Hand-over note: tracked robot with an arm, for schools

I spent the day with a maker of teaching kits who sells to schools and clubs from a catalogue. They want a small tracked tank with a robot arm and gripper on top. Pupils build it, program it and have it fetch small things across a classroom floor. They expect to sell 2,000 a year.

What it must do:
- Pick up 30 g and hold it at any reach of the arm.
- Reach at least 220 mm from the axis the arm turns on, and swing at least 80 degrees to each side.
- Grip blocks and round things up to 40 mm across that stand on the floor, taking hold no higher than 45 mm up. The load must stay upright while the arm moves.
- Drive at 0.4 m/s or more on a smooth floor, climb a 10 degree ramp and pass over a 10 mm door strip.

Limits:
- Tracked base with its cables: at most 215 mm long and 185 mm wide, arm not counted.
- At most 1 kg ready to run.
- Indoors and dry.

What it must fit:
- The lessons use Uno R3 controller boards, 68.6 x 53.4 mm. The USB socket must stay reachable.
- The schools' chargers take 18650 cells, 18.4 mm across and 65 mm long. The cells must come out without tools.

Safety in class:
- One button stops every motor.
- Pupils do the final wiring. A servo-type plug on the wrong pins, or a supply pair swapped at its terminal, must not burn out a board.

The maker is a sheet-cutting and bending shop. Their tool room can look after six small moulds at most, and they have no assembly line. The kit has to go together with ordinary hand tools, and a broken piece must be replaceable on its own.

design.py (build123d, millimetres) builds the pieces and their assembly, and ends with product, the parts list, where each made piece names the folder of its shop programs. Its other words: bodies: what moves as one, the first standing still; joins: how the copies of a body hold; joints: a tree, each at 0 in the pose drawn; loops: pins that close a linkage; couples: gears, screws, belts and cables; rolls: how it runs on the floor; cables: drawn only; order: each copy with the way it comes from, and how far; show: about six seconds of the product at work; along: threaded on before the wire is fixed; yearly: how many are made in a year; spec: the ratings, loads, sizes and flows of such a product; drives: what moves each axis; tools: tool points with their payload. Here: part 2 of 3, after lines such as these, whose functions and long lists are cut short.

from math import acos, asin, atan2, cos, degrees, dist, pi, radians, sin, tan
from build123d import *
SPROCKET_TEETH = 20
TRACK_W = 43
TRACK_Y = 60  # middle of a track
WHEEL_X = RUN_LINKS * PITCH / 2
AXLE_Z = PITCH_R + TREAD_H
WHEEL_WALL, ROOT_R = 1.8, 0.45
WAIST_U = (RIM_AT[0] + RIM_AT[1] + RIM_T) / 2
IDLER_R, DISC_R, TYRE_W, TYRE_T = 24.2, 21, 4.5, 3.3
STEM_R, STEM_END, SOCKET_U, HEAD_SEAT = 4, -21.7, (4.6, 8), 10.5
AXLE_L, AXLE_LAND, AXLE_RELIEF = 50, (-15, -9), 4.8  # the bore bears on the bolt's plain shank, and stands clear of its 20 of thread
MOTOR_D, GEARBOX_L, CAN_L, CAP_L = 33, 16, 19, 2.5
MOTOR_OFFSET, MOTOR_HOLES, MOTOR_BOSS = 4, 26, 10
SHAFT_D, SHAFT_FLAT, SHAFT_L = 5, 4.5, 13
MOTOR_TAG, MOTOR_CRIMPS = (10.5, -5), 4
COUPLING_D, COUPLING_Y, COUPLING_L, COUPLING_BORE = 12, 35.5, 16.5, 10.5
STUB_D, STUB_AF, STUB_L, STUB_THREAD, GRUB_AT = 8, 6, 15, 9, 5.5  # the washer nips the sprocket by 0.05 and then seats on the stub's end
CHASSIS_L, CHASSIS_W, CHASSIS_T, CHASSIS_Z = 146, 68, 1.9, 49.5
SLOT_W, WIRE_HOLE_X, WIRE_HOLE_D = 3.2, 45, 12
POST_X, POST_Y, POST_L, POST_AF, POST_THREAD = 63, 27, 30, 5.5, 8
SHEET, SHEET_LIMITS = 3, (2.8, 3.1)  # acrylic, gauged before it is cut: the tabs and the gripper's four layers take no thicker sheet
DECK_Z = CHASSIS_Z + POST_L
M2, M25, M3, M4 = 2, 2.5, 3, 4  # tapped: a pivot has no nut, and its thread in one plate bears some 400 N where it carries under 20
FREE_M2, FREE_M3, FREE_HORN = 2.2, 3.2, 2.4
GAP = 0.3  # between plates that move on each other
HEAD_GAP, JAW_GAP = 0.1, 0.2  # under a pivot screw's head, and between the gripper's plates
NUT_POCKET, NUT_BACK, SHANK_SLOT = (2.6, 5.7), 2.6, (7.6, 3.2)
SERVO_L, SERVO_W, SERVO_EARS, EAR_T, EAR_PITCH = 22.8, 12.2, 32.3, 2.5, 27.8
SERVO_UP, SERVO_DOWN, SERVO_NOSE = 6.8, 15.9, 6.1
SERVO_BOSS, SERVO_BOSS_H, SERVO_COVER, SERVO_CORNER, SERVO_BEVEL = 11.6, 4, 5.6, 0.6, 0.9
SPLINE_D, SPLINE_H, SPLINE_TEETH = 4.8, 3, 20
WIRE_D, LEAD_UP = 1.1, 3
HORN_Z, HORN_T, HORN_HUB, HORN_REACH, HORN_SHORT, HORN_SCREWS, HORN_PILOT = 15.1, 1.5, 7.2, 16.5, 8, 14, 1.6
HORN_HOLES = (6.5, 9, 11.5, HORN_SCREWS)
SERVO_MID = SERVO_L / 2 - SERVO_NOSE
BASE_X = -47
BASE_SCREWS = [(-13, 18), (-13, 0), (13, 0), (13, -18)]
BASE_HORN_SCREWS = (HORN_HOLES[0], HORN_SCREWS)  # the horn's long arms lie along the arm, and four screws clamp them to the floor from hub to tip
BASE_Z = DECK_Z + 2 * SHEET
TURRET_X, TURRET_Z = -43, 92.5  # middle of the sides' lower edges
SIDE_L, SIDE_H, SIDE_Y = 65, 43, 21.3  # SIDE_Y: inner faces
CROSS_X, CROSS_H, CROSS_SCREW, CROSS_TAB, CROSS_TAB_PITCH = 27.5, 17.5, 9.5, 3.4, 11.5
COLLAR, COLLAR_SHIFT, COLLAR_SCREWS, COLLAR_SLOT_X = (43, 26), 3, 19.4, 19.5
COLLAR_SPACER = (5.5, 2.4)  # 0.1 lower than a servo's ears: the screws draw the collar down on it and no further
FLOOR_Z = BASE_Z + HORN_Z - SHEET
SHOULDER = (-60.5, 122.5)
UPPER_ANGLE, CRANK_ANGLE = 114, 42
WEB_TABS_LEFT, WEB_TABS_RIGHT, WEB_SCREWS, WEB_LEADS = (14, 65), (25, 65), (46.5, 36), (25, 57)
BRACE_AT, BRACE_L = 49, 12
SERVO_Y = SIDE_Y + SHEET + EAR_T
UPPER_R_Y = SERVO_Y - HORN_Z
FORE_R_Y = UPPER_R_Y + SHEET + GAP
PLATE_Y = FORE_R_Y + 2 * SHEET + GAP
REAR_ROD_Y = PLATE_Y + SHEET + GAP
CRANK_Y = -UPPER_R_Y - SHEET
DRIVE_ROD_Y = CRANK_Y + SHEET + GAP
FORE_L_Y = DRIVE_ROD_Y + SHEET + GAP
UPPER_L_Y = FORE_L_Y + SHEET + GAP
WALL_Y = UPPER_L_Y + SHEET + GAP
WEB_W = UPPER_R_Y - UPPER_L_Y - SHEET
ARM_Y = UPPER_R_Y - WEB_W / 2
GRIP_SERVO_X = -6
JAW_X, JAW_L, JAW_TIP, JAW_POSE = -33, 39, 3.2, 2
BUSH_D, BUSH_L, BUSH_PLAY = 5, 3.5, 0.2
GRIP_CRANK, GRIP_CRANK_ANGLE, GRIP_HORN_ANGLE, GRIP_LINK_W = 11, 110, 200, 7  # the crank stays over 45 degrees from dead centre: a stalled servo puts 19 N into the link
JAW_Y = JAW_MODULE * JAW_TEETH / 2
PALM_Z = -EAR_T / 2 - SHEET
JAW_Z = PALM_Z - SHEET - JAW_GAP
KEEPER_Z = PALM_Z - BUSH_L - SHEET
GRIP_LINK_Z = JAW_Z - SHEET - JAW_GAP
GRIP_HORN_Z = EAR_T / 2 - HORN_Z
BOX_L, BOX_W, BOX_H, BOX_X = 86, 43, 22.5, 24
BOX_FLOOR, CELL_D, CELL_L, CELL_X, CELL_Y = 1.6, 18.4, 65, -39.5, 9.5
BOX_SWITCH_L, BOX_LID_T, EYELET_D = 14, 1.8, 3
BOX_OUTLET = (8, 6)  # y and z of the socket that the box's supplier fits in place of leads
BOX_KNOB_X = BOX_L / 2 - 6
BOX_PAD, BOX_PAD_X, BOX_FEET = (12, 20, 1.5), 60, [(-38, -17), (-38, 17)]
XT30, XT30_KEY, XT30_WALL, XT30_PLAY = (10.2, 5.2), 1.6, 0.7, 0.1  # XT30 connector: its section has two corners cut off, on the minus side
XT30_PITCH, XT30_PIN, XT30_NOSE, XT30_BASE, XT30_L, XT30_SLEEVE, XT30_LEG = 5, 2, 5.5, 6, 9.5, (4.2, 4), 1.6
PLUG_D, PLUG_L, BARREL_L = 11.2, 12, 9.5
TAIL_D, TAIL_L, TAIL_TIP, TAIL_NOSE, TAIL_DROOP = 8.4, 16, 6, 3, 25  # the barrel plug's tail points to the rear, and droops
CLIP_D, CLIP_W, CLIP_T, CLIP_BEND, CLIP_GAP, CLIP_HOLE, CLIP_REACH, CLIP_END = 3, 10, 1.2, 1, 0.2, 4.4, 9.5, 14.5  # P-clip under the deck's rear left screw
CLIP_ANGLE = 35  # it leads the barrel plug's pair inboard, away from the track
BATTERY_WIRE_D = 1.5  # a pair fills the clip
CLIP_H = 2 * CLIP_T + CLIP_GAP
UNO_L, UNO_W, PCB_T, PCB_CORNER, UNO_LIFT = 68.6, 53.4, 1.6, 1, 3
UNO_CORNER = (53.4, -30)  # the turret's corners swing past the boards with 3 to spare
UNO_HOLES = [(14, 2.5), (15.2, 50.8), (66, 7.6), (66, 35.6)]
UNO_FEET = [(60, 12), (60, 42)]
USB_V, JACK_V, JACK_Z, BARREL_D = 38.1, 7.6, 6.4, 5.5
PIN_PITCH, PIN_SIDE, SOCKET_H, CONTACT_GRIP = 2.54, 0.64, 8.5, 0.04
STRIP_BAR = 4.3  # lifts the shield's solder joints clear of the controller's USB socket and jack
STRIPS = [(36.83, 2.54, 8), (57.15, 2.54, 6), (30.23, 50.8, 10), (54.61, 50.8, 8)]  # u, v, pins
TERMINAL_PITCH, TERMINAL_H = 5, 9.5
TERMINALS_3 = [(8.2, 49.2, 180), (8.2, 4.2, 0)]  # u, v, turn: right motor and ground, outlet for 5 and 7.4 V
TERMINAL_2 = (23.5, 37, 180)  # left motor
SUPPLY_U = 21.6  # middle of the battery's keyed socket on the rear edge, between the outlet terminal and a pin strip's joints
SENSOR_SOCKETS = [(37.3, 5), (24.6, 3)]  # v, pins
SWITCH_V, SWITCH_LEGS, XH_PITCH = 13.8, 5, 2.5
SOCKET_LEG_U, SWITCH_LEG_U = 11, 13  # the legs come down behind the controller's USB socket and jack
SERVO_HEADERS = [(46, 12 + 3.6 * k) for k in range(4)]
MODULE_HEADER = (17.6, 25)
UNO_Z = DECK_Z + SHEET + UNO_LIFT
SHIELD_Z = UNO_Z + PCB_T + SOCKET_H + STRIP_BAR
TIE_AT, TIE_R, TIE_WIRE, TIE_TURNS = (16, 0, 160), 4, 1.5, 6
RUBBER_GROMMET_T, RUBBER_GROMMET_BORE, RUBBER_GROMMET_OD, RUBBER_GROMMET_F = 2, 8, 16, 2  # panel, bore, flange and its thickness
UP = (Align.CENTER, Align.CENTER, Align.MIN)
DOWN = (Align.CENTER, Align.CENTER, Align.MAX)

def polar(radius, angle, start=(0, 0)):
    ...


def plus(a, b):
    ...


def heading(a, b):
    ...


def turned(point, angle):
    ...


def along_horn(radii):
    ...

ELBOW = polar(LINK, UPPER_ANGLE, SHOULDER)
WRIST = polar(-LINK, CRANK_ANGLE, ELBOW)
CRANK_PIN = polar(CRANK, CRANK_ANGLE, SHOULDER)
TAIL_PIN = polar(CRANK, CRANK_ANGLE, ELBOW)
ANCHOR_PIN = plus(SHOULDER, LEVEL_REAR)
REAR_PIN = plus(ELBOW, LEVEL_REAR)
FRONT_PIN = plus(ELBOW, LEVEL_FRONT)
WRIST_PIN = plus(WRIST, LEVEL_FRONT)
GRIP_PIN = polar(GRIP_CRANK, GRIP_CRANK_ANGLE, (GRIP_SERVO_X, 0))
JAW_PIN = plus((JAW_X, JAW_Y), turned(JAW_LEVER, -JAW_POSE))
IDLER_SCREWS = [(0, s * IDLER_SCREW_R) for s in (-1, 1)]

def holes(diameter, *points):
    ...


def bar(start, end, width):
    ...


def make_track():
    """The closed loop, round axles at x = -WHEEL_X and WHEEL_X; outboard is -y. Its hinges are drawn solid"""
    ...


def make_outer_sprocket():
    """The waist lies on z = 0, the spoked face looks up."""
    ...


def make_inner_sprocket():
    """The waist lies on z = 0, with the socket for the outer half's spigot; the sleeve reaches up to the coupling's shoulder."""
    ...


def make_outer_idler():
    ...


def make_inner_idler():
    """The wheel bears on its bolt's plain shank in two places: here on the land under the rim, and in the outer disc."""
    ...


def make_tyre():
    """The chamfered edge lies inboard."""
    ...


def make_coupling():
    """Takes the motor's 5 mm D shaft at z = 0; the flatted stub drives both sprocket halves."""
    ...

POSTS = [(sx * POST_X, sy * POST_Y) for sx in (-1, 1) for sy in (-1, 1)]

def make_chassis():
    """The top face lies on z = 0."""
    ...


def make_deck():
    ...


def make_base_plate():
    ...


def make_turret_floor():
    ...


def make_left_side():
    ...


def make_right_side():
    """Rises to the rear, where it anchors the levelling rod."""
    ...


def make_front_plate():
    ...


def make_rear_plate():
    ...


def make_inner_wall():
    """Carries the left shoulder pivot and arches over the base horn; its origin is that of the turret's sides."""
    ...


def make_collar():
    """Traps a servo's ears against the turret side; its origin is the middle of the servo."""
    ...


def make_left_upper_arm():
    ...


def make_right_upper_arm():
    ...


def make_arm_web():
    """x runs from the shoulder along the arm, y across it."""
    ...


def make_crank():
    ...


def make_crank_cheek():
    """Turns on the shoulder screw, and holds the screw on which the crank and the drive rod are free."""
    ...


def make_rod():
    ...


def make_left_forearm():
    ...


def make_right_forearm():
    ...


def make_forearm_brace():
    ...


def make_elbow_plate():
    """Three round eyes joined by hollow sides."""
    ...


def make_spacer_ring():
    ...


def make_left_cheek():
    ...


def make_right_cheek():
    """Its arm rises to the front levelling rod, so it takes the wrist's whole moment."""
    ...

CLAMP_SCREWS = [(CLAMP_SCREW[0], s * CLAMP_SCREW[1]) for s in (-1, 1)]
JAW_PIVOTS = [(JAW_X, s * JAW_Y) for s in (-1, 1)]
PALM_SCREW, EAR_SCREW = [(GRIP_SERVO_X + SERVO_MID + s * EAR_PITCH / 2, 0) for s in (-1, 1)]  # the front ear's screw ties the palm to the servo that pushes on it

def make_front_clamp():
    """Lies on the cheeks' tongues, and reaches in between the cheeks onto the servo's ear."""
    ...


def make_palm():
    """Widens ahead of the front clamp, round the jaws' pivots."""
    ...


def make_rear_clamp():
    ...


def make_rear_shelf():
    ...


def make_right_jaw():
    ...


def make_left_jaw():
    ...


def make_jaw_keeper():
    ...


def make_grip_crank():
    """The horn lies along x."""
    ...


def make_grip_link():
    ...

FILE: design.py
def make_shield():
    """The bare board: x is u, y is v."""
    with BuildPart() as board:
        with BuildSketch():
            RectangleRounded(UNO_L, UNO_W, PCB_CORNER, align=(Align.MIN, Align.MIN))
        extrude(amount=PCB_T)
    return board.part


# ---------------------------------------------------------------- bought units

def make_servo_case():
    with BuildPart() as case:
        with Locations((-SERVO_MID, 0, -SERVO_DOWN)):
            Box(SERVO_L, SERVO_W, SERVO_UP + SERVO_DOWN, align=UP)
        fillet(case.edges().filter_by(Axis.Z), SERVO_CORNER)
        with Locations(*[Location((-SERVO_MID, s * SERVO_W / 2, -SERVO_DOWN), (45, 0, 0)) for s in (-1, 1)]):  # the floor's bevelled sides
            Box(SERVO_L, 1.4 * SERVO_BEVEL, 1.4 * SERVO_BEVEL, mode=Mode.SUBTRACT)
        for z in (SERVO_UP - 3, 4.5 - SERVO_DOWN):  # seams between lid, middle and floor
            with BuildSketch(Plane.XY.offset(z)), Locations((-SERVO_MID, 0)):
                Rectangle(SERVO_L + 1, SERVO_W + 1)
                Rectangle(SERVO_L - 0.5, SERVO_W - 0.5, mode=Mode.SUBTRACT)
            extrude(amount=0.25, mode=Mode.SUBTRACT)
        with BuildSketch():
            with Locations((-SERVO_MID, 0)):
                RectangleRounded(SERVO_EARS, SERVO_W, 1)
            holes(FREE_M2, *[(s * EAR_PITCH / 2 - SERVO_MID, 0) for s in (-1, 1)])
        extrude(amount=EAR_T)
        with BuildSketch(Plane.XY.offset(SERVO_UP)):
            Circle(SERVO_BOSS / 2)
            with Locations((-SERVO_BOSS / 2 - 0.8, 0)):
                Circle(SERVO_COVER / 2)
        extrude(amount=SERVO_BOSS_H)
        with Locations((0, 0, SERVO_UP + SERVO_BOSS_H)):
            Hole(SPLINE_D / 2 + 0.05, SERVO_BOSS_H)
        with Locations((-SERVO_MID, 0, -SERVO_DOWN)), GridLocations(SERVO_L - 3.4, SERVO_W - 4.6, 2, 2):  # the case screws in their wells
            Cylinder(1.2, 0.8, align=UP, mode=Mode.SUBTRACT)
            with Locations((0, 0, 0.2)):
                Cylinder(0.95, 0.6, align=UP)
                Box(1.3, 0.3, 0.8, mode=Mode.SUBTRACT)
                Box(0.3, 1.3, 0.8, mode=Mode.SUBTRACT)
        with Locations((SERVO_NOSE, 0, LEAD_UP - SERVO_DOWN)):  # where the lead comes out
            Box(3, 3 * WIRE_D + 0.6, WIRE_D + 0.6, mode=Mode.SUBTRACT)
    return case.part


def spline():
    with BuildSketch() as teeth:
        Polygon(*[polar(SPLINE_D / 2 - 0.25 * (k % 2), k * 180 / SPLINE_TEETH) for k in range(2 * SPLINE_TEETH)], align=None)
    return teeth.sketch


SPLINE_TOP = SERVO_UP + SERVO_BOSS_H + SPLINE_H


def make_servo_output():
    with BuildPart() as output:
        with Locations((0, 0, SERVO_UP + 0.1)):
            Cylinder(SPLINE_D / 2, SERVO_BOSS_H, align=UP)
        with BuildSketch(Plane.XY.offset(SPLINE_TOP)):
            add(spline())
        extrude(amount=-SPLINE_H)
        with Locations((0, 0, SPLINE_TOP)):
            Hole(M2 / 2, 5)
    return output.part


def make_horn(cross, screws=(HORN_SCREWS,), bore=HORN_PILOT):
    """In the servo's coordinates, with its long arms along x."""
    with BuildPart() as horn:
        with Locations((0, 0, SPLINE_TOP - SPLINE_H + 0.4)):
            Cylinder(HORN_HUB / 2, HORN_Z + HORN_T - SPLINE_TOP + SPLINE_H - 0.4, align=UP)
        with BuildSketch(Plane.XY.offset(HORN_Z)):
            Polygon((-HORN_SCREWS, -2.2), (0, -3.2), (HORN_SCREWS, -2.2), (HORN_SCREWS, 2.2), (0, 3.2), (-HORN_SCREWS, 2.2), align=None)
            bar((2.2 - HORN_REACH, 0), (HORN_REACH - 2.2, 0), 4.4)
            if cross:
                bar((0, 2 - HORN_SHORT), (0, HORN_SHORT - 2), 4)
            holes(1, *[(x, 0) for x in along_horn(HORN_HOLES)])
            holes(bore, *[(x, 0) for x in along_horn(screws)])
        extrude(amount=HORN_T)
        extrude(spline(), amount=SPLINE_TOP, mode=Mode.SUBTRACT)
        Hole(FREE_M2 / 2, 2 * HORN_Z)
    return horn.part


def make_motor():
    """The gearbox's face lies on z = 0, the shaft stands on the z axis."""
    with BuildPart() as motor:
        with Locations((-MOTOR_OFFSET, 0)):
            Cylinder(MOTOR_D / 2, GEARBOX_L - 0.6, align=DOWN)
            fillet(motor.edges().group_by(Axis.Z)[-1], 0.8)
            Cylinder(MOTOR_D / 2 - 0.8, GEARBOX_L, align=DOWN)
            with Locations((0, 0, -GEARBOX_L)):
                Cylinder(MOTOR_D / 2 - 0.1, CAN_L, align=DOWN)
            with Locations((0, 0, 0.6 - GEARBOX_L), (0, 0, -GEARBOX_L - CAN_L)), PolarLocations(MOTOR_D / 2, MOTOR_CRIMPS, 45):  # crimps at the seam and at the cap
                Box(1.2, 3, 1.5, align=UP, mode=Mode.SUBTRACT)
            with GridLocations(MOTOR_HOLES, 0, 2, 1):
                Hole(M3 / 2, 5)
        Cylinder(MOTOR_BOSS / 2, 2.5, align=UP)
        Cylinder(SHAFT_D / 2 + 0.03, 12, mode=Mode.SUBTRACT)
    return motor.part


def make_motor_cap():
    with BuildPart() as cap:
        with Locations((-MOTOR_OFFSET, 0, -GEARBOX_L - CAN_L)):
            Cylinder(MOTOR_D / 2 - 0.3, CAP_L, align=DOWN)
            Cylinder(4.5, CAP_L + 2, align=DOWN)
            with Locations(MOTOR_TAG, turned(MOTOR_TAG, 180)):  # solder tags
                Box(0.6, 3, CAP_L + 3.5, align=DOWN)
    return cap.part


def make_motor_shaft():
    with BuildPart() as shaft:
        with Locations((0, 0, SHAFT_L)):
            Cylinder(SHAFT_D / 2, SHAFT_L + 5.9, align=DOWN)
        chamfer(shaft.edges().group_by(Axis.Z)[-1], 0.4)
        with Locations((0, SHAFT_FLAT, SHAFT_L)):
            Box(SHAFT_D, SHAFT_D, 8, align=DOWN, mode=Mode.SUBTRACT)
    return shaft.part


def box_dovetail(play):
    with BuildPart() as tail:
        with BuildSketch(Plane((-BOX_L / 2, 0, BOX_H), x_dir=(0, 1, 0), z_dir=(1, 0, 0))):
            Trapezoid(BOX_W - 2 - 2 * play, BOX_LID_T, 60, align=(Align.CENTER, Align.MAX))
        extrude(amount=BOX_L - BOX_SWITCH_L + 2 - play)
    return tail.part


def contact_seats():
    """On the end walls of the cells' room, with z toward the cell, and how far each contact reaches."""
    ends = ((BOX_FLOOR - BOX_L / 2, CELL_X), (BOX_L / 2 - BOX_SWITCH_L, CELL_X + CELL_L))
    return [(Location((wall, y, BOX_FLOOR + CELL_D / 2), (0, 90 if tip > wall else -90, 0)), abs(tip - wall)) for y in (-CELL_Y, CELL_Y) for wall, tip in ends]


def xt30_section(inset=0):
    """Of the XT30 connector, with its poles along x and its key at +x."""
    with BuildSketch() as section:
        Rectangle(XT30[0] - 2 * inset, XT30[1] - 2 * inset)
        chamfer(section.vertices().group_by(Axis.X)[-1], XT30_KEY - inset / 2)
    return section.sketch


OUTLET = Pos(BOX_L / 2, *BOX_OUTLET) * Plane.YZ.location  # on the box's rear face, with z outward


def make_cell_box():
    with BuildPart() as case:
        Box(BOX_L, BOX_W, BOX_H, align=UP)
        fillet(case.edges().filter_by(Axis.Z), 1.5)
        with Locations(((BOX_FLOOR - BOX_SWITCH_L) / 2, 0, BOX_FLOOR)):
            Box(BOX_L - BOX_SWITCH_L - BOX_FLOOR, BOX_W - 4.4, BOX_H, align=UP, mode=Mode.SUBTRACT)
        add(box_dovetail(0), mode=Mode.SUBTRACT)
        with Locations(*[seat for seat, _ in contact_seats()]):
            Cylinder((EYELET_D - CONTACT_GRIP) / 2, 1, align=DOWN, mode=Mode.SUBTRACT)
        with BuildSketch(Plane(OUTLET)):
            add(xt30_section())
        extrude(amount=-XT30_BASE, mode=Mode.SUBTRACT)
        with Locations((BOX_KNOB_X, 0, BOX_H)):  # the switch's slot and knob
            Box(3.6, 8, 3.4, mode=Mode.SUBTRACT)
            with Locations((0, -1.5)):
                Box(3.4, 4.8, 3.4)
    return case.part


def make_cell_lid():
    with BuildPart() as lid:
        add(box_dovetail(0.1))
        with Locations(*[(-BOX_L / 2 + 6 + 2 * k, 0, BOX_H) for k in range(5)]):  # grip for the thumb
            Box(0.8, 0.4 * BOX_W, 1, mode=Mode.SUBTRACT)
        with Locations((BOX_FLOOR + 0.5 - BOX_L / 2, 0, BOX_H - BOX_LID_T)):  # the bead clicks in behind the end wall
            Cylinder(0.45, 8, rotation=(90, 0, 0))
    return lid.part


def make_cell_contacts():
    """Spring contacts at both ends of both cells, as they sit."""
    with BuildPart() as contacts:
        for seat, reach in contact_seats():
            with Locations(seat):
                Cone(4.5, 3, reach, align=UP)
                Cylinder(EYELET_D / 2, 1, align=DOWN)
    return contacts.part


def make_cell_socket():
    """XT30 socket: its base lies in the box's wall, below z = 0."""
    with BuildPart() as socket:
        extrude(xt30_section(), amount=-XT30_BASE)
        extrude(xt30_section(XT30_WALL + XT30_PLAY), amount=XT30_NOSE)
        chamfer(socket.edges().group_by(Axis.Z)[-1], 0.3)
        with GridLocations(XT30_PITCH, 0, 2, 1):
            Cylinder((XT30_PIN - CONTACT_GRIP) / 2, XT30_NOSE, align=UP, mode=Mode.SUBTRACT)
    return socket.part


def xt30_shell():
    """The half of an XT30 connector that has the pins, with its mouth on z = 0."""
    mouth = XT30_NOSE + XT30_PLAY
    with BuildPart() as shell:
        extrude(xt30_section(), amount=XT30_L)
        extrude(xt30_section(XT30_WALL), amount=mouth, mode=Mode.SUBTRACT)
        with Locations((0, 0, mouth)), GridLocations(XT30_PITCH, 0, 2, 1):
            Cylinder(XT30_PIN / 2, XT30_NOSE - 1, align=DOWN)
    return shell.part


def make_battery_plug():
    """XT30 plug with its mouth on z = 0; each pole takes two wires under a sleeve."""
    with BuildPart() as plug:
        add(xt30_shell())
        with Locations((0, 0, XT30_L)), GridLocations(XT30_PITCH, 0, 2, 1):
            Cylinder(XT30_SLEEVE[0] / 2, XT30_SLEEVE[1], align=UP)
            Cylinder(BATTERY_WIRE_D, XT30_SLEEVE[1], align=UP, mode=Mode.SUBTRACT)
    return plug.part


def make_supply_socket():
    """XT30 connector for boards, lying, with its mouth on z = 0 and the board toward +y."""
    with BuildPart() as socket:
        add(xt30_shell())
        with Locations((0, XT30[1] / 2, XT30_L)), GridLocations(XT30_PITCH, 0, 2, 1):
            Box(XT30_LEG, (XT30[1] + XT30_LEG) / 2, XT30_LEG, align=(Align.CENTER, Align.MAX, Align.MIN))
    return socket.part


def make_supply_plug():
    """Its contacts are sunk in the nose, as the battery may be live behind them; each pole takes one wire under a sleeve."""
    with BuildPart() as plug:
        add(make_cell_socket())
        with Locations((0, 0, -XT30_BASE)), GridLocations(XT30_PITCH, 0, 2, 1):
            Cylinder(XT30_SLEEVE[0] / 2, XT30_SLEEVE[1], align=DOWN)
            Cylinder(BATTERY_WIRE_D, XT30_SLEEVE[1], align=DOWN, mode=Mode.SUBTRACT)
    return plug.part


def make_cell():
    with BuildPart() as cell:
        Cylinder(CELL_D / 2, CELL_L - 1.2, align=UP)
        chamfer(cell.edges().filter_by(GeomType.CIRCLE), 0.4)
        Cylinder(3.3, CELL_L, align=UP)
    return cell.part


def make_controller():
    with BuildPart() as board:
        with BuildSketch():
            RectangleRounded(UNO_L, UNO_W, PCB_CORNER, align=(Align.MIN, Align.MIN))
            holes(3.2, *UNO_HOLES)
        extrude(amount=PCB_T)
    return board.part


def make_controller_usb():
    """USB B socket."""
    with BuildPart() as usb:
        with Locations((1.7, USB_V, PCB_T)):
            Box(16, 12, 10.8, align=UP)
        with BuildSketch(Plane((-6.3, USB_V, PCB_T + 5.4), x_dir=(0, 1, 0), z_dir=(1, 0, 0))) as mouth:
            Rectangle(8.4, 7.8)
            chamfer(mouth.vertices().group_by(Axis.Y)[-1], 1.5)
            Rectangle(5.6, 3.2, mode=Mode.SUBTRACT)
        extrude(amount=9, mode=Mode.SUBTRACT)
    return usb.part


def make_controller_sockets():
    """The 5.5 x 2.1 jack, the header sockets and the processor."""
    with BuildPart() as parts:
        with Locations((4.8, JACK_V, PCB_T)):
            Box(13.2, 9, 10.8, align=UP)
        with Locations(Location((-1.8, JACK_V, PCB_T + JACK_Z), (0, 90, 0))):
            Cylinder((BARREL_D - CONTACT_GRIP) / 2, 10, align=UP, mode=Mode.SUBTRACT)
        for u, v, pins in STRIPS:
            with Locations((u, v, PCB_T)):
                Box(pins * PIN_PITCH, PIN_PITCH, SOCKET_H, align=UP)
                with Locations((0, 0, 2)), GridLocations(PIN_PITCH, 0, pins, 1):
                    Box(PIN_SIDE - CONTACT_GRIP, PIN_SIDE, SOCKET_H, align=UP, mode=Mode.SUBTRACT)
        with Locations((46, 16.5, PCB_T)):
            Box(35.5, 10, 7, align=UP)
    return parts.part


def make_controller_button():
    with BuildPart() as button:
        with Locations((6, 49.5, PCB_T)):
            Box(6, 6, 2.5, align=UP)
            Cylinder(1.75, 4.3, align=UP)
    return button.part


TAIL = Pos(TAIL_D / 2 - PLUG_L, 0, 0) * Rot(90 + TAIL_DROOP, 0, 0)  # the root of the barrel plug's tail, with z along it


def make_barrel_plug():
    """5.5 x 2.1 right-angle plug with a flat back; its shoulder lies on x = 0."""
    with BuildPart() as plug:
        with Locations(Rot(0, -90, 0)):
            Cylinder(PLUG_D / 2, PLUG_L, align=UP)
            fillet(plug.edges().filter_by(GeomType.CIRCLE), 0.5)
            Cylinder(BARREL_D / 2, BARREL_L, align=DOWN)
        with BuildSketch(Plane(TAIL * Pos(0.1, 0, 0))) as root:
            RectangleRounded(TAIL_D - 0.2, TAIL_D, 2)
        extrude(amount=TAIL_L - TAIL_NOSE)
        with BuildSketch(Plane(TAIL * Pos(0.1, 0, TAIL_L - TAIL_NOSE))):
            add(root.sketch_local)
        with BuildSketch(Plane(TAIL * Pos(0, 0, TAIL_L))):
            RectangleRounded(TAIL_TIP, TAIL_TIP, 2)
        loft()
        with Locations(TAIL * Pos(0, 0, TAIL_L)):
            Hole(BATTERY_WIRE_D, TAIL_NOSE)
    return plug.part


def make_pin_strip(pins, height=STRIP_BAR):
    """2.54 mm header whose bar stands on the board."""
    with BuildPart() as strip:
        Box(pins * PIN_PITCH, PIN_PITCH, height, align=UP)
        with GridLocations(PIN_PITCH, 0, pins, 1):
            Box(PIN_SIDE, PIN_SIDE, height + 6, align=UP)
    return strip.part


def make_servo_plug():
    with BuildPart() as plug:
        Box(3 * PIN_PITCH + 0.2, PIN_PITCH, 14, align=UP)
        with GridLocations(PIN_PITCH, 0, 3, 1):
            Box(PIN_SIDE - CONTACT_GRIP, PIN_SIDE, 6.5, align=UP, mode=Mode.SUBTRACT)
            with Locations((0, 0, 14)):
                Box(1.8, 1.8, 3, align=DOWN, mode=Mode.SUBTRACT)
    return plug.part


def make_terminal(poles):
    """5 mm screw terminal; the wires enter from -y."""
    with BuildPart() as block:
        with BuildSketch(Plane.YZ):
            Polygon((-4, 0), (3.6, 0), (3.6, 6.4), (3.2, TERMINAL_H), (-2.8, TERMINAL_H), (-4, 6.4), align=None)
        extrude(amount=poles * TERMINAL_PITCH / 2, both=True)
        with GridLocations(poles * TERMINAL_PITCH, 0, 2, 1):  # grooves by which blocks are ganged
            Box(1, 1.4, 6.4, align=UP, mode=Mode.SUBTRACT)
        with GridLocations(TERMINAL_PITCH, 0, poles, 1):
            with Locations((0, -2, 1.2)):
                Box(3.4, 5, 4.4, align=UP, mode=Mode.SUBTRACT)
            with Locations((0, 0, TERMINAL_H)):
                Hole(1.9, 1.5)
                Box(3.6, 0.6, 4.4, mode=Mode.SUBTRACT)
    return block.part


def angled_pin(leg, height=3.3):
    with BuildPart() as pin:
        with Locations((leg, 0)):
            Box(PIN_SIDE, PIN_SIDE, height, align=UP)
            with Locations((0, 0, height)):
                Box(leg - 1, PIN_SIDE, PIN_SIDE, align=(Align.MAX, Align.CENTER, Align.MAX))
    return pin.part


def make_sensor_socket(pins):
    """JST XH socket, lying, with its mouth on x = 0."""
    with BuildPart() as socket:
        with Locations((3.5, 0)):
            Box(7, XH_PITCH * pins + 2.4, 6.1, align=UP)
        with Locations((2.5, 0, 0.8)):
            Box(5, XH_PITCH * pins + 0.8, 4.5, align=UP, mode=Mode.SUBTRACT)
        with Locations((1.75, 0, 6.1)), GridLocations(0, XH_PITCH * (pins - 1), 1, 2):  # slots for the plug's keys
            Box(3.5, 1.2, 2, mode=Mode.SUBTRACT)
        with GridLocations(0, XH_PITCH, 1, pins):
            add(angled_pin(SOCKET_LEG_U))
    return socket.part


def make_switch():
    """Latching push switch, lying, with its button toward -x."""
    with BuildPart() as switch:
        with Locations((5, 0)):
            Box(10, 11, 7, align=UP)
        with Locations((-1.5, 0, 1.2)):
            Box(3, 8.5, 4.6, align=UP)
        with GridLocations(0, SWITCH_LEGS, 1, 2):
            add(angled_pin(SWITCH_LEG_U))
    return switch.part


def make_tie():
    """Twist tie, wound round the spare length of the servo leads."""
    with BuildPart() as tie:
        with BuildLine():
            coil = Helix(TIE_WIRE + 0.1, TIE_TURNS * (TIE_WIRE + 0.1), TIE_R, center=(0, 0, -TIE_TURNS * TIE_WIRE / 2))
        with BuildSketch(Plane(coil @ 0, z_dir=coil % 0)):
            Circle(TIE_WIRE / 2)
        sweep(is_frenet=True)
    return tie.part


# ---------------------------------------------------------------- standard parts

def make_standoff():
    with BuildPart() as post:
        with BuildSketch():
            RegularPolygon(POST_AF / 2, 6, major_radius=False)
        extrude(amount=POST_L)
        with Locations((0, 0, 0), (0, 0, POST_L - POST_THREAD)):
            Cylinder(M3 / 2, POST_THREAD, align=UP, mode=Mode.SUBTRACT)
    return post.part


CAP_HEADS = {M2: (3.8, 1.5), M25: (4.5, 2), M3: (5.5, 2.5), M4: (7, 3)}  # ISO 4762: head, key
NUTS = {M2: (4, 1.6), M3: (5.5, 2.4), M4: (7, 3.2)}  # ISO 4032: across flats, height
WASHER_T, SMALL_WASHER_T, NYLON_T, LOCK_NUT_H = 0.8, 0.5, 0.5, 5


def make_cap_screw(d, length):
    head, key = CAP_HEADS[d]
    with BuildPart() as screw:
        Cylinder(head / 2, d, align=UP)
        Cylinder(d / 2, length, align=DOWN)
        chamfer(screw.edges().group_by(Axis.Z)[0] + screw.edges().group_by(Axis.Z)[-1], d / 10)
        with BuildSketch(Plane.XY.offset(d)):
            RegularPolygon(key / 2, 6, major_radius=False)
        extrude(amount=-0.55 * d, mode=Mode.SUBTRACT)
    return screw.part


def make_pan_screw(d, length, head, height, point):
    with BuildPart() as screw:
        with BuildSketch(Plane.XZ):
            Polygon((0, -length), (d / 2 - point / 2, -length), (d / 2, point - length), (d / 2, 0), (head / 2, 0), (head / 2, height / 2), (0.32 * head, height), (0, height), align=None)
        revolve(axis=Axis.Z)
        with Locations((0, 0, height), Location((0, 0, height), (0, 0, 90))):
            Box(head / 2, 0.5, height, mode=Mode.SUBTRACT)
    return screw.part


def make_nut(d, nylon=0):
    flats, height = NUTS[d]
    with BuildPart() as nut:
        Cylinder(0.58 * flats, height, align=UP)
        chamfer(nut.edges().filter_by(GeomType.CIRCLE), 0.075 * flats)
        with BuildSketch():
            RegularPolygon(flats / 2, 6, major_radius=False)
        extrude(amount=height, mode=Mode.INTERSECT)
        if nylon:
            Cylinder(0.45 * flats, nylon, align=UP)
        Hole(d / 2)
    return nut.part


def make_sleeve(bore, outside, height):
    with BuildPart() as sleeve:
        Cylinder(outside / 2, height, align=UP)
        Hole(bore / 2)
    return sleeve.part


def make_foot(height):
    with BuildPart() as foot:
        Cone(2.5, 3, height, align=DOWN)
    return foot.part


def make_box_pad():
    with BuildPart() as pad:
        Box(*BOX_PAD, align=UP)
    return pad.part


def make_lead_clip():
    """Nylon P-clip, closed: the wires run along y above the origin, the screw is at +x."""
    loop, bend, upper = (CLIP_D + CLIP_T) / 2, CLIP_BEND + CLIP_T / 2, CLIP_H - CLIP_T / 2
    middle = (0, loop + CLIP_T / 2)
    fall = degrees(asin((middle[1] - upper - bend) / (loop + bend)))
    knee = polar(loop + bend, -fall, middle)
    with BuildPart() as clip:
        with BuildLine(Plane.XZ) as path:
            Line((CLIP_END, CLIP_T / 2), (0, CLIP_T / 2))
            CenterArc(middle, loop, -90, -270 - fall)
            CenterArc(knee, bend, 180 - fall, 90 + fall)
            Line((knee[0], upper), (CLIP_END, upper))
        with BuildSketch(Plane((CLIP_END, 0, CLIP_T / 2), x_dir=(0, 1, 0), z_dir=(-1, 0, 0))):
            Rectangle(CLIP_W, CLIP_T)
        sweep(path=path.line)
        with Locations((CLIP_REACH, 0)):
            Hole(CLIP_HOLE / 2)
        fillet(clip.edges().filter_by(Axis.Z).group_by(Axis.X)[-1], 0.4 * CLIP_W)
    return clip.part


def make_grommet():
    """The panel's outer face lies on z = 0."""
    with BuildPart() as grommet:
        with Locations((0, 0, RUBBER_GROMMET_F / 2), (0, 0, -RUBBER_GROMMET_T - RUBBER_GROMMET_F / 2)):
            Cylinder(RUBBER_GROMMET_OD / 2, RUBBER_GROMMET_F)
        fillet(grommet.edges(), 0.4 * RUBBER_GROMMET_F)
        Cylinder(WIRE_HOLE_D / 2, RUBBER_GROMMET_T, align=DOWN)
        Hole(RUBBER_GROMMET_BORE / 2)
        fillet(grommet.edges().filter_by(GeomType.CIRCLE).filter_by(lambda e: abs(e.radius - RUBBER_GROMMET_BORE / 2) < 0.01), 0.2 * RUBBER_GROMMET_F)
    return grommet.part


# ---------------------------------------------------------------- places

FLIP = Rot(180, 0, 0)
BOTH_SIDES = (Rot(0, 0, 0), Rot(0, 0, 180))  # the right-hand drive is the left-hand one turned about the middle


def wheels(x, out):
    """On the axle at x of the left track and on its twin, z outboard, at that distance from the middle plane."""
    return [side * Pos(x, -out, AXLE_Z) * Rot(90, 0, 0) for side in BOTH_SIDES]


def layer(point, y, angle=0):
    """A plate seen from the left, with its origin at point and its left face at y."""
    return Pos(point[0], y + SHEET, point[1]) * Rot(90, 0, angle)


def from_left(point, y):
    """A screw whose head bears at y and whose shank points to +y."""
    return Pos(point[0], y, point[1]) * Rot(90, 0, 0)


def from_right(point, y):
    return Pos(point[0], y, point[1]) * Rot(-90, 0, 0)


def horn_screws(horn):
    return [horn * Pos(s * HORN_SCREWS, 0, HORN_Z - SHEET) * FLIP for s in (-1, 1)]


def xyz(point, y):
    return [point[0], y, point[1]]


TURRET = (TURRET_X, TURRET_Z)
HAND = Pos(WRIST[0], ARM_Y, WRIST[1])
UNO = Pos(*UNO_CORNER, UNO_Z) * Rot(0, 0, 90)
SHIELD = Pos(*UNO_CORNER, SHIELD_Z) * Rot(0, 0, 90)
ON_SHIELD = SHIELD * Pos(0, 0, PCB_T)
SUPPLY = ON_SHIELD * Pos(SUPPLY_U, 0, XT30[1] / 2) * Rot(-90, 0, 0)  # the mouth of the supply socket, with z to the front
CELL_BOX = Pos(BOX_X, 0, CHASSIS_Z + BOX_PAD[2])
PLUG = UNO * Pos(-1.8, JACK_V, PCB_T + JACK_Z)
CLIP_POST = (POST_X, -POST_Y)
CLIP = Pos(*CLIP_POST, DECK_Z + SHEET) * Rot(0, 0, 90 + CLIP_ANGLE) * Pos(-CLIP_REACH, 0, 0)
WEB = Pos(SHOULDER[0], ARM_Y, SHOULDER[1]) * Rot(0, -UPPER_ANGLE, 0)
BRACE = Pos(ELBOW[0], ARM_Y, ELBOW[1]) * Rot(0, -CRANK_ANGLE, 0) * Pos(-BRACE_AT, 0, 0)
SERVOS = [  # base, shoulder, elbow, gripper
    Pos(BASE_X, 0, BASE_Z) * Rot(0, 0, 90),
    from_left(SHOULDER, SERVO_Y) * Rot(0, 0, 180),
    from_right(SHOULDER, -SERVO_Y) * Rot(0, 0, 180),
    HAND * Pos(GRIP_SERVO_X, 0, EAR_T / 2) * Rot(0, 180, 0),
]
HORNS = [servo * Rot(0, 0, angle) for servo, angle in zip(SERVOS, (-90, UPPER_ANGLE, -CRANK_ANGLE, -GRIP_HORN_ANGLE))]
COLLAR_AT = plus(SHOULDER, (SERVO_MID, 0))
COLLAR_HOLES = [plus(COLLAR_AT, (0, s * COLLAR_SCREWS / 2)) for s in (-1, 1)]
CROSS_HOLES = [plus(TURRET, (x, CROSS_SCREW)) for x in (-CROSS_X, CROSS_X)]
WEB_HOLES = [polar(r, UPPER_ANGLE, SHOULDER) for r in WEB_SCREWS]
TAB_IN, TAB_OUT = CHASSIS_W / 2 - CHASSIS_T, CHASSIS_W / 2
TOOTH_PHASE = Rot(0, 0, 180 / SPROCKET_TEETH)
SHAFTS = [w * TOOTH_PHASE for w in wheels(WHEEL_X, 0)]

if __name__ == "__main__":
    track, rod, ring, collar = make_track(), make_rod(), make_spacer_ring(), make_collar()
    outer_sprocket, inner_sprocket, coupling = make_outer_sprocket(), make_inner_sprocket(), make_coupling()
    outer_idler, inner_idler, tyre = make_outer_idler(), make_inner_idler(), make_tyre()
    motor, motor_cap, motor_shaft = make_motor(), make_motor_cap(), make_motor_shaft()
    servo_case, servo_output, straight_horn = make_servo_case(), make_servo_output(), make_horn(False)
    m3x5, m3x6, m3x8, m3x10, m3x14 = (make_cap_screw(M3, length) for length in (5, 6, 8, 10, 14))
    m4x8, axle, m25x8 = make_cap_screw(M4, 8), make_cap_screw(M4, AXLE_L), make_cap_screw(M25, 8)
    m2x5, m2x6, m2x8 = (make_pan_screw(M2, length, 4, 1.6, 0.3) for length in (5, 6, 8))
    tapping6, tapping8 = make_pan_screw(2.2, 6, 4.2, 1.8, 1.7), make_pan_screw(2.2, 8, 4.2, 1.8, 1.7)
    nut2, nut3, nut4, lock_nut = make_nut(M2), make_nut(M3), make_nut(M4), make_nut(M4, LOCK_NUT_H)
    washer, spacer, foot, standoff, cell = make_sleeve(4.3, 9, WASHER_T), make_sleeve(2.7, 5, UNO_LIFT), make_foot(UNO_LIFT), make_standoff(), make_cell()
    strip3, strip8, plug, terminal2, terminal3 = make_pin_strip(3, PIN_PITCH), make_pin_strip(8), make_servo_plug(), make_terminal(2), make_terminal(3)
    collar_spacer, bush, box_foot = make_sleeve(FREE_M3, *COLLAR_SPACER), make_sleeve(FREE_M3, BUSH_D, BUSH_L), make_foot(BOX_PAD[2])
    cup_floor = TRACK_Y + WAIST_U + WHEEL_WALL
    strips = [SHIELD * Pos(u, v) * FLIP for u, v, _ in STRIPS]
    assembly = Compound(children=[
        Pos(0, 0, CHASSIS_Z) * make_chassis(),  # Chassis-1
        *[w * motor for w in wheels(WHEEL_X, TAB_IN)],  # Motor
        *[w * motor_cap for w in wheels(WHEEL_X, TAB_IN)],  # Motor cap
        *[s * Pos(0, 0, TAB_IN) * motor_shaft for s in SHAFTS],  # Motor shaft
        *[w * Pos(s * MOTOR_HOLES / 2 - MOTOR_OFFSET, 0) * m3x5 for w in wheels(WHEEL_X, TAB_OUT) for s in (-1, 1)],  # Motor screw
        *[s * Pos(0, 0, COUPLING_Y) * coupling for s in SHAFTS],  # Coupling
        *[s * Pos(0, SHAFT_FLAT - SHAFT_D / 2 + 5, COUPLING_Y + GRUB_AT) * Rot(-90, 0, 0) * m3x5 for s in SHAFTS],  # Coupling screw
        *[s * Pos(0, 0, TRACK_Y + WAIST_U) * FLIP * inner_sprocket for s in SHAFTS],  # Inner sprocket
        *[s * Pos(0, 0, TRACK_Y + WAIST_U) * outer_sprocket for s in SHAFTS],  # Outer sprocket
        *[s * Pos(0, 0, cup_floor) * washer for s in SHAFTS],  # Sprocket washer
        *[s * Pos(0, 0, cup_floor + WASHER_T) * m4x8 for s in SHAFTS],  # Sprocket screw
        *[w * inner_idler for w in wheels(-WHEEL_X, TRACK_Y)],  # Inner idler
        *[w * outer_idler for w in wheels(-WHEEL_X, TRACK_Y)],  # Outer idler
        *[w * Pos(*p) * FLIP * tapping8 for w in wheels(-WHEEL_X, TRACK_Y + HEAD_SEAT - WHEEL_WALL) for p in IDLER_SCREWS],  # Idler screw

        *[w * tyre for w in wheels(-WHEEL_X, TRACK_Y + (TRACK_W - TYRE_W) / 2)],  # Tyre
        *[w * axle for w in wheels(-WHEEL_X, TRACK_Y + HEAD_SEAT + GAP)],  # Idler bolt
        *[w * washer for w in wheels(-WHEEL_X, TAB_OUT + NUTS[M4][1])],  # Idler washer
        *[w * nut4 for w in wheels(-WHEEL_X, TAB_OUT)],  # Idler nut
        *[w * FLIP * lock_nut for w in wheels(-WHEEL_X, TAB_IN)],  # Idler lock nut
        *[side * Pos(0, -TRACK_Y, AXLE_Z) * track for side in BOTH_SIDES],  # Track
        *[Pos(*p, CHASSIS_Z) * standoff for p in POSTS],  # Standoff
        *[Pos(*p, CHASSIS_Z - CHASSIS_T) * FLIP * m3x6 for p in POSTS],  # Chassis screw
        Pos(0, 0, DECK_Z) * make_deck(),  # Deck-1
        *[Pos(*p, DECK_Z + SHEET) * m3x8 for p in POSTS if p != CLIP_POST],  # Deck screw
        CLIP * make_lead_clip(),  # Lead clip-1
        CLIP * Pos(CLIP_REACH, 0, CLIP_H) * make_sleeve(FREE_M3, 7, SMALL_WASHER_T),  # Clip washer-1
        CLIP * Pos(CLIP_REACH, 0, CLIP_H + SMALL_WASHER_T) * make_cap_screw(M3, 12),  # Clip screw-1
        Pos(-WIRE_HOLE_X, 0, CHASSIS_Z) * make_grommet(),  # Grommet-1
        Pos(BOX_PAD_X, 0, CHASSIS_Z) * make_box_pad(),  # Box pad-1
        CELL_BOX * make_cell_box(),  # Cell box-1
        *[CELL_BOX * Pos(*p) * box_foot for p in BOX_FEET],  # Box foot
        CELL_BOX * make_cell_lid(),  # Cell box lid-1
        CELL_BOX * make_cell_contacts(),  # Cell box contacts-1
        CELL_BOX * OUTLET * make_cell_socket(),  # Cell box socket-1
        CELL_BOX * OUTLET * make_battery_plug(),  # Battery plug-1
        CELL_BOX * Pos(CELL_X, -CELL_Y, BOX_FLOOR + CELL_D / 2) * Rot(0, 90, 0) * cell,  # Cell-1
        CELL_BOX * Pos(CELL_X + CELL_L, CELL_Y, BOX_FLOOR + CELL_D / 2) * Rot(0, -90, 0) * cell,  # Cell-2
        *[UNO * Pos(*p, -UNO_LIFT) * spacer for p in UNO_HOLES[:2]],  # Board spacer
        *[UNO * Pos(*p, -UNO_LIFT) * FLIP * foot for p in UNO_FEET],  # Board foot
        *[UNO * Pos(*p, PCB_T) * m25x8 for p in UNO_HOLES[:2]],  # Board screw
        UNO * make_controller(),  # Controller-1
        UNO * make_controller_usb(),  # Controller USB socket-1
        UNO * make_controller_sockets(),  # Controller sockets-1
        UNO * make_controller_button(),  # Controller button-1
        PLUG * make_barrel_plug(),  # Barrel plug-1
        SHIELD * make_shield(),  # Shield-1
        strips[1] * make_pin_strip(6),  # Six pin strip-1
        *[s * strip8 for s in (strips[0], strips[3])],  # Eight pin strip
        strips[2] * make_pin_strip(10),  # Ten pin strip-1
        *[ON_SHIELD * Location((u, v), turn) * terminal3 for u, v, turn in TERMINALS_3],  # Three pole terminal
        ON_SHIELD * Location(TERMINAL_2[:2], TERMINAL_2[2]) * terminal2,  # Two pole terminal-1
        SUPPLY * make_supply_socket(),  # Supply socket-1
        SUPPLY * make_supply_plug(),  # Supply plug-1
        ON_SHIELD * Pos(0, SENSOR_SOCKETS[0][0]) * make_sensor_socket(SENSOR_SOCKETS[0][1]),  # Five pin socket-1
        ON_SHIELD * Pos(0, SENSOR_SOCKETS[1][0]) * make_sensor_socket(SENSOR_SOCKETS[1][1]),  # Three pin socket-1
        ON_SHIELD * Pos(0, SWITCH_V) * make_switch(),  # Drive switch-1
        ON_SHIELD * Location(MODULE_HEADER, 90) * strip3,  # Module header-1
        *[ON_SHIELD * Pos(*p) * strip3 for p in SERVO_HEADERS],  # Servo header
        *[ON_SHIELD * Pos(*p, PIN_PITCH) * plug for p in SERVO_HEADERS],  # Servo plug
        Pos(*TIE_AT) * make_tie(),  # Twist tie-1
        Pos(BASE_X, 0, DECK_Z + SHEET) * make_base_plate(),  # Base plate-1
        *[Pos(BASE_X + x, y, BASE_Z) * m3x10 for x, y in BASE_SCREWS],  # Base screw
        *[Pos(BASE_X + x, y, DECK_Z) * FLIP * nut3 for x, y in BASE_SCREWS],  # Base nut
        *[SERVOS[0] * Pos(s * EAR_PITCH / 2 - SERVO_MID, 0, EAR_T) * m2x8 for s in (-1, 1)],  # Ear screw
        *[SERVOS[0] * Pos(s * EAR_PITCH / 2 - SERVO_MID, 0, -SHEET) * FLIP * nut2 for s in (-1, 1)],  # Ear nut
        *[s * servo_case for s in SERVOS],  # Servo
        *[h * servo_output for h in HORNS],  # Servo output
        HORNS[0] * make_horn(True, BASE_HORN_SCREWS, FREE_M2),  # Base horn-1
        HORNS[1] * make_horn(True),  # Cross horn-1
        *[h * straight_horn for h in HORNS[2:]],  # Straight horn
        HORNS[0] * Pos(0, 0, HORN_Z + HORN_T) * make_cap_screw(M2, 6),  # Base spline screw-1
        *[h * Pos(0, 0, HORN_Z + HORN_T) * m2x6 for h in HORNS[1:]],  # Spline screw
        *[HORNS[0] * Pos(x, 0, HORN_Z + HORN_T) * m2x5 for x in along_horn(BASE_HORN_SCREWS)],  # Base horn screw
        *[place * tapping6 for h in HORNS[1:] for place in horn_screws(h)],  # Horn screw
        Pos(TURRET_X, 0, FLOOR_Z) * make_turret_floor(),  # Turret floor-1
        layer(TURRET, -SIDE_Y - SHEET) * make_left_side(),  # Left side-1
        layer(TURRET, SIDE_Y) * make_right_side(),  # Right side-1
        Pos(TURRET_X - CROSS_X - SHEET / 2, 0, TURRET_Z) * Plane.YZ.location * make_front_plate(),  # Front plate-1
        Pos(TURRET_X + CROSS_X - SHEET / 2, 0, TURRET_Z) * Plane.YZ.location * make_rear_plate(),  # Rear plate-1
        layer(TURRET, WALL_Y) * make_inner_wall(),  # Inner wall-1
        *[at(p, s * (SIDE_Y + SHEET)) * m3x10 for at, s in ((from_right, 1), (from_left, -1)) for p in CROSS_HOLES],  # Turret screw
        *[at(p, s * (SIDE_Y - NUT_BACK)) * nut3 for at, s in ((from_left, 1), (from_right, -1)) for p in CROSS_HOLES],  # Turret nut
        *[layer(COLLAR_AT, y) * collar for y in (SERVO_Y, -SERVO_Y - SHEET)],  # Collar
        *[at(p, s * (SIDE_Y + SHEET)) * collar_spacer for at, s in ((from_right, 1), (from_left, -1)) for p in COLLAR_HOLES],  # Collar spacer
        *[at(p, s * (SERVO_Y + SHEET)) * m3x10 for at, s in ((from_right, 1), (from_left, -1)) for p in COLLAR_HOLES],  # Collar screw
        layer(SHOULDER, UPPER_L_Y, UPPER_ANGLE) * make_left_upper_arm(),  # Left upper arm-1
        layer(SHOULDER, UPPER_R_Y, UPPER_ANGLE) * make_right_upper_arm(),  # Right upper arm-1
        WEB * Pos(0, 0, -SHEET / 2) * make_arm_web(),  # Arm web-1
        from_left(WEB_HOLES[0], UPPER_L_Y) * m3x10,  # Web screw-1
        from_right(WEB_HOLES[1], UPPER_R_Y + SHEET) * m3x10,  # Web screw-2
        WEB * Pos(WEB_SCREWS[0], NUT_BACK - WEB_W / 2) * Rot(-90, 0, 90) * nut3,  # Web nut-1
        WEB * Pos(WEB_SCREWS[1], WEB_W / 2 - NUT_BACK) * Rot(90, 0, 90) * nut3,  # Web nut-2
        layer(SHOULDER, CRANK_Y, CRANK_ANGLE) * make_crank(),  # Crank-1
        layer(SHOULDER, FORE_L_Y, CRANK_ANGLE) * make_crank_cheek(),  # Crank cheek-1
        from_right(SHOULDER, WALL_Y + SHEET) * make_sleeve(FREE_M3, 7, NYLON_T),  # Shoulder washer-1
        from_right(SHOULDER, WALL_Y + SHEET + NYLON_T + HEAD_GAP) * m3x10,  # Shoulder screw-1
        from_left(CRANK_PIN, CRANK_Y - HEAD_GAP) * m3x10,  # Crank screw-1
        layer(CRANK_PIN, DRIVE_ROD_Y, UPPER_ANGLE) * rod,  # Rod-1
        layer(ANCHOR_PIN, REAR_ROD_Y, UPPER_ANGLE) * rod,  # Rod-2
        layer(WRIST_PIN, FORE_R_Y, CRANK_ANGLE) * rod,  # Rod-3
        layer(ELBOW, FORE_L_Y, CRANK_ANGLE) * make_left_forearm(),  # Left forearm-1
        layer(ELBOW, FORE_R_Y, CRANK_ANGLE) * make_right_forearm(),  # Right forearm-1
        BRACE * Pos(0, 0, -SHEET / 2) * make_forearm_brace(),  # Forearm brace-1
        layer(ELBOW, PLATE_Y) * make_elbow_plate(),  # Elbow plate-1
        *[layer(p, PLATE_Y - SHEET) * ring for p in (ELBOW, FRONT_PIN)],  # Spacer ring
        from_left(ELBOW, FORE_L_Y - HEAD_GAP) * m3x6,  # Pivot screw-1
        from_left(TAIL_PIN, DRIVE_ROD_Y - HEAD_GAP) * m3x6,  # Pivot screw-2
        *[from_right(p, REAR_ROD_Y + SHEET + HEAD_GAP) * m3x6 for p in (ANCHOR_PIN, REAR_PIN)],  # Pivot screw
        from_left(WRIST, FORE_L_Y - HEAD_GAP) * m3x6,  # Pivot screw-5
        *[from_right(p, FORE_R_Y + SHEET + HEAD_GAP) * m3x6 for p in (WRIST, WRIST_PIN)],  # Pivot screw
        HAND * Pos(*GRIP_PIN, GRIP_HORN_Z - HEAD_GAP) * FLIP * m3x6,  # Pivot screw-8
        HAND * Pos(*JAW_PIN, GRIP_LINK_Z - HEAD_GAP) * FLIP * m3x8,  # Link screw-1
        from_right(ELBOW, PLATE_Y + SHEET + HEAD_GAP) * m3x14,  # Elbow screw-1
        from_left(FRONT_PIN, FORE_R_Y - HEAD_GAP) * m3x10,  # Plate screw-1
        layer(WRIST, UPPER_L_Y) * make_left_cheek(),  # Left cheek-1
        layer(WRIST, UPPER_R_Y) * make_right_cheek(),  # Right cheek-1
        HAND * Pos(0, 0, PALM_Z) * make_palm(),  # Palm-1
        HAND * Pos(*PALM_SCREW, EAR_T / 2) * m2x6,  # Palm screw-1
        HAND * Pos(0, 0, EAR_T / 2) * make_front_clamp(),  # Front clamp-1
        HAND * Pos(0, 0, PALM_Z) * make_rear_shelf(),  # Rear shelf-1
        HAND * Pos(0, 0, EAR_T / 2) * make_rear_clamp(),  # Rear clamp-1
        *[HAND * Pos(*p, -PALM_Z) * m3x8 for p in CLAMP_SCREWS],  # Clamp screw
        HAND * Pos(*EAR_SCREW, -PALM_Z) * make_cap_screw(M2, 10),  # Rear clamp screw-1
        HAND * Pos(JAW_X, -JAW_Y, JAW_Z) * Rot(0, 0, JAW_POSE) * make_left_jaw(),  # Left jaw-1
        HAND * Pos(JAW_X, JAW_Y, JAW_Z) * Rot(0, 0, -JAW_POSE) * make_right_jaw(),  # Right jaw-1
        *[HAND * Pos(*p, PALM_Z - BUSH_L) * bush for p in JAW_PIVOTS],  # Jaw bush
        HAND * Pos(JAW_X, 0, KEEPER_Z) * make_jaw_keeper(),  # Jaw keeper-1
        *[HAND * Pos(*p, PALM_Z + SHEET) * m3x10 for p in JAW_PIVOTS],  # Jaw screw
        HAND * Pos(GRIP_SERVO_X, 0, GRIP_HORN_Z) * Rot(0, 0, GRIP_HORN_ANGLE) * make_grip_crank(),  # Grip crank-1
        HAND * Pos(*GRIP_PIN, GRIP_LINK_Z) * Rot(0, 0, heading(GRIP_PIN, JAW_PIN)) * make_grip_link(),  # Grip link-1
    ])


def copies(piece, *numbers):
    return [f"{piece}-{n}" for n in numbers or (1,)]


def made(material, finish, *names):
    return {name: {"folder": name.lower().replace(" ", "_"), "material": material, "finish": finish} for name in names}


def standard(size, *names, finish="nickel"):
    return {name: {"bought": size, "finish": finish} for name in names}


def locking(d, length, *names):
    # A screw that is left free at a pivot, or that turns and shakes with a drive, is kept as set by a patch on its thread
    screw = f"self-locking socket cap screw M{d} x {length}, nylon patch to DIN 267-28"
    thread = {"male": True, "d": d, "pitch": {M3: 0.5, M4: 0.7}[d], "from": [0, 0, 0], "to": [0, 0, -length]}
    return {name: unit(screw, "steel", "nickel", round(d * d * (0.017 * d + 0.005 * length), 2), threads=[thread]) for name in names}


def unit(name, material, finish, grams, **more):
    return {"bought": name, "material": material, "finish": finish, "grams": grams, **more}


def female(d, pitch, start, end):
    return {"male": False, "d": d, "pitch": pitch, "from": list(start), "to": list(end)}


GEARMOTOR = "gear motor 33GB-520, 18.7:1, 6 to 12 V, 350 rpm, 0.05 N m"
SERVO = "hobby servo micro 9 g, plastic gears, 5 V, 0.15 N m"
CONTROLLER = "controller board Uno R3, 7 to 12 V"
HOLDER = "battery holder with lid and switch 2 x 18650, with spring contacts, protection board and XT30 socket, 7.4 V 5 A"
SLATE, BLUE = "#6d8aa3 plastic", "#1896d8 plastic"

PIECES = {
    **made("aluminium 5052-H32", "black anodised", "Chassis"),
    **made("aluminium 6061-T6", "aluminium", "Coupling"),
    **made("ABS", SLATE, "Outer sprocket", "Inner sprocket", "Outer idler", "Inner idler"),
    **made("rubber NR", "black rubber", "Tyre"),
    **made("acrylic", "clear", "Base plate"),
    **made("acrylic", "black plastic", "Deck", "Turret floor", "Left side", "Right side", "Front plate", "Rear plate", "Inner wall", "Collar",
           "Left upper arm", "Right upper arm", "Arm web", "Crank", "Crank cheek", "Rod", "Left forearm", "Right forearm", "Forearm brace",
           "Elbow plate", "Spacer ring", "Left cheek", "Right cheek", "Palm", "Front clamp", "Rear shelf", "Rear clamp", "Left jaw", "Right jaw",
           "Jaw keeper", "Grip crank", "Grip link"),
    **made("FR4", "black plastic", "Shield"),
    "Track": unit("link chain track for 1:16 Tiger models, 48 links on steel pins, 8.2 pitch, 43 wide", "acetal (POM)", "#26282a plastic", 88),
    "Motor": unit(GEARMOTOR, "steel", "zinc steel", 92, threads=[female(M3, 0.5, (x, 0, 0), (x, 0, -5)) for x in (-MOTOR_HOLES / 2 - MOTOR_OFFSET, MOTOR_HOLES / 2 - MOTOR_OFFSET)]),
    "Motor cap": unit(GEARMOTOR, "PA6", "black plastic", 4),
    "Motor shaft": unit(GEARMOTOR, "steel", "steel", 3),
    "Servo": unit(SERVO, "PC", "#1b3fb5 plastic", 8.6),
    "Servo output": unit(SERVO, "acetal (POM)", "white plastic", 0.3, threads=[female(M2, 0.4, (0, 0, SPLINE_TOP), (0, 0, SPLINE_TOP - 5))]),
    "Base horn": unit("servo horn, cross, 4.8 mm spline, with four holes for M2", "PA6", "white plastic", 0.5),
    "Cross horn": unit("servo horn, cross, 4.8 mm spline", "PA6", "white plastic", 0.5),
    "Straight horn": unit("servo horn, two arms, 4.8 mm spline", "PA6", "white plastic", 0.4),
    "Cell box": unit(HOLDER, "ABS", "black plastic", 26),
    "Cell box lid": unit(HOLDER, "ABS", "black plastic", 6.3),
    "Cell box contacts": unit(HOLDER, "spring steel", "nickel", 1.5),
    "Cell box socket": unit(HOLDER, "PA6", "yellow plastic", 0.8),
    "Battery plug": unit("XT30 plug, keyed, 2 poles, 15 A", "PA6", "yellow plastic", 0.9),
    "Supply socket": unit("XT30 connector for boards, male, angled, keyed, 2 poles, 15 A", "PA6", "yellow plastic", 1.2),
    "Supply plug": unit("XT30 connector, female, keyed, 2 poles, 15 A", "PA6", "yellow plastic", 0.9),
    "Controller": unit(CONTROLLER, "FR4", "#14606e plastic", 13),
    "Controller USB socket": unit(CONTROLLER, "steel", "nickel", 3.5),
    "Controller sockets": unit(CONTROLLER, "PBT", "black plastic", 8),
    "Controller button": unit(CONTROLLER, "PA6", "red plastic", 0.3),
    "Barrel plug": unit("DC barrel plug 5.5 x 2.1, angled, 24 V 2.5 A", "PVC", "black plastic", 5),
    "Servo header": unit("board connector for a servo lead, 3 pins at 2.54 mm, 3 A", "PBT", "black plastic", 0.2),
    "Module header": unit("male pin strip, 3 ways at 2.54 mm, 3 A", "PBT", "black plastic", 0.2),
    "Six pin strip": unit("male pin strip, 6 ways at 2.54 mm, bar 4.3 high, 3 A", "PBT", "black plastic", 0.4),
    "Eight pin strip": unit("male pin strip, 8 ways at 2.54 mm, bar 4.3 high, 3 A", "PBT", "black plastic", 0.5),
    "Ten pin strip": unit("male pin strip, 10 ways at 2.54 mm, bar 4.3 high, 3 A", "PBT", "black plastic", 0.6),
    "Servo plug": unit("crimp connector JR, female, 3 contacts at 2.54 mm, 3 A", "PBT", "black plastic", 0.5),
    "Three pole terminal": unit("screw terminal KF301, 3 ways at 5 mm, 300 V 10 A", "PA6", BLUE, 2.6),
    "Two pole terminal": unit("screw terminal KF301, 2 ways at 5 mm, 300 V 10 A", "PA6", BLUE, 1.8),
    "Five pin socket": unit("JST XH socket, 5 poles, angled", "PA6", "#eadfc4 plastic", 0.6),
    "Three pin socket": unit("JST XH socket, 3 poles, angled", "PA6", "#eadfc4 plastic", 0.4),
    "Drive switch": unit("latching push switch for boards, angled, 30 V 5 A", "PBT", "dark grey plastic", 1.5),
    "Standoff": unit("brass pillar M3 x 30, hexagonal, tapped 8 deep at both ends", "brass", "brass", 5.9,
                     threads=[female(M3, 0.5, (0, 0, 0), (0, 0, POST_THREAD)), female(M3, 0.5, (0, 0, POST_L), (0, 0, POST_L - POST_THREAD))]),
    "Twist tie": unit("twist tie 150 mm, soft iron wire in plastic", "PVC", "white plastic", 0.4, flexible=True),
    "Board spacer": unit("round spacer M2.5 x 3, bore 2.7, outside 5, nylon", "PA6", "black plastic", 0.05),
    "Collar spacer": unit("round spacer M3 x 2.4, bore 3.2, outside 5.5, nylon", "PA6", "black plastic", 0.04),
    "Jaw bush": unit("round spacer M3 x 3.5, bore 3.2, outside 5, brass", "brass", "brass", 0.34),
    "Box pad": unit("low-profile hook-and-loop pad 12 x 20, both halves self-adhesive, 1.5 thick when closed", "PA6", "black plastic", 0.2),
    "Lead clip": unit("nylon P-clip 3 mm, 10 wide, M4, black", "PA6", "black plastic", 0.5, flexible=True),
    "Grommet": unit("rubber grommet for a 12 mm hole, 12 x 8, 2 mm panel", "rubber", "black rubber", 0.95, flexible=True),
    "Cell": {"bought": "CELL 18650", "finish": "#3c7fc4 plastic", "grams": 45},
    **standard("FOOT 6x3", "Board foot", finish="black rubber"),
    **standard("FOOT 6x1.5", "Box foot", finish="black rubber"),
    **standard("ISO4762 M2x6", "Base spline screw"),
    **standard("ISO4762 M2x10", "Rear clamp screw"),
    **standard("ISO4762 M2.5x8", "Board screw"),
    **standard("ISO4762 M3x6", "Chassis screw"),
    **standard("ISO4762 M3x8", "Deck screw", "Clamp screw"),
    **standard("ISO4762 M3x10", "Base screw", "Turret screw", "Web screw", "Collar screw"),
    **standard("ISO4762 M3x12", "Clip screw"),
    **locking(M3, 5, "Motor screw", "Coupling screw"),
    **locking(M3, 6, "Pivot screw"),
    **locking(M3, 8, "Link screw"),
    **locking(M3, 10, "Shoulder screw", "Plate screw", "Crank screw", "Jaw screw"),
    **locking(M3, 14, "Elbow screw"),
    **locking(M4, 8, "Sprocket screw"),
    **standard("ISO4762 M4x50", "Idler bolt"),
    **standard("ISO7045 M2x5", "Base horn screw"),
    **standard("ISO7045 M2x6", "Spline screw", "Palm screw"),
    **standard("ISO7045 M2x8", "Ear screw"),
    **standard("TAPPING 2.2x6", "Horn screw"),
    **standard("TAPPING 2.2x8", "Idler screw"),
    **standard("ISO4032 M2", "Ear nut"),
    **standard("ISO4032 M3", "Base nut", "Turret nut", "Web nut"),
    **standard("ISO4032 M4", "Idler nut"),
    **standard("ISO10511 M4", "Idler lock nut"),
    **standard("ISO7089 M3", "Clip washer"),
    **standard("ISO7089 M4", "Sprocket washer"),
    **standard("NYLON M3", "Shoulder washer", finish="white plastic"),
    **standard("NYLON M4", "Idler washer", finish="white plastic"),
}

X, Y, Z = [1, 0, 0], [0, 1, 0], [0, 0, 1]
FRONT, REAR, LEFT, RIGHT, ABOVE, BELOW = [-1, 0, 0], X, [0, -1, 0], Y, Z, [0, 0, -1]
TRACKS = [("left", 1, -1), ("right", 2, 1)]  # name, number of its copies, side
SPLINE_SCREWS = copies("Base spline screw") + copies("Spline screw", 1, 2, 3)


def each(n, *pieces):
    return [f"{piece}-{n}" for piece in pieces]


def one(*pieces):
    return each(1, *pieces)


def horn_fixings(n):
    return copies("Base horn screw", 1, 2, 3, 4) if n == 1 else copies("Horn screw", 2 * n - 3, 2 * n - 2)


def servo_drive(n, horn):
    """What turns with servo n."""
    return each(n, "Servo output") + horn_fixings(n) + [horn, SPLINE_SCREWS[n - 1]]


def in_hand(point, z):
    return [WRIST[0] + point[0], ARM_Y + point[1], WRIST[1] + z]


def hinge(name, on, moves, at, axis, travel=None, **more):
    return {"name": name, "type": "hinge", "on": on, "moves": moves, "at": at, "axis": axis, **({"range": travel} if travel else {}), **more}


def put(names, way=None, travel=40):
    return {"put": [names] if isinstance(names, str) else names, **({"from": way, "travel": travel} if way else {})}


def group(name, *steps):
    return {"group": name, "steps": list(steps)}


def way_of(place, *local):
    return list((place * Pos(*local)).position - place.position)
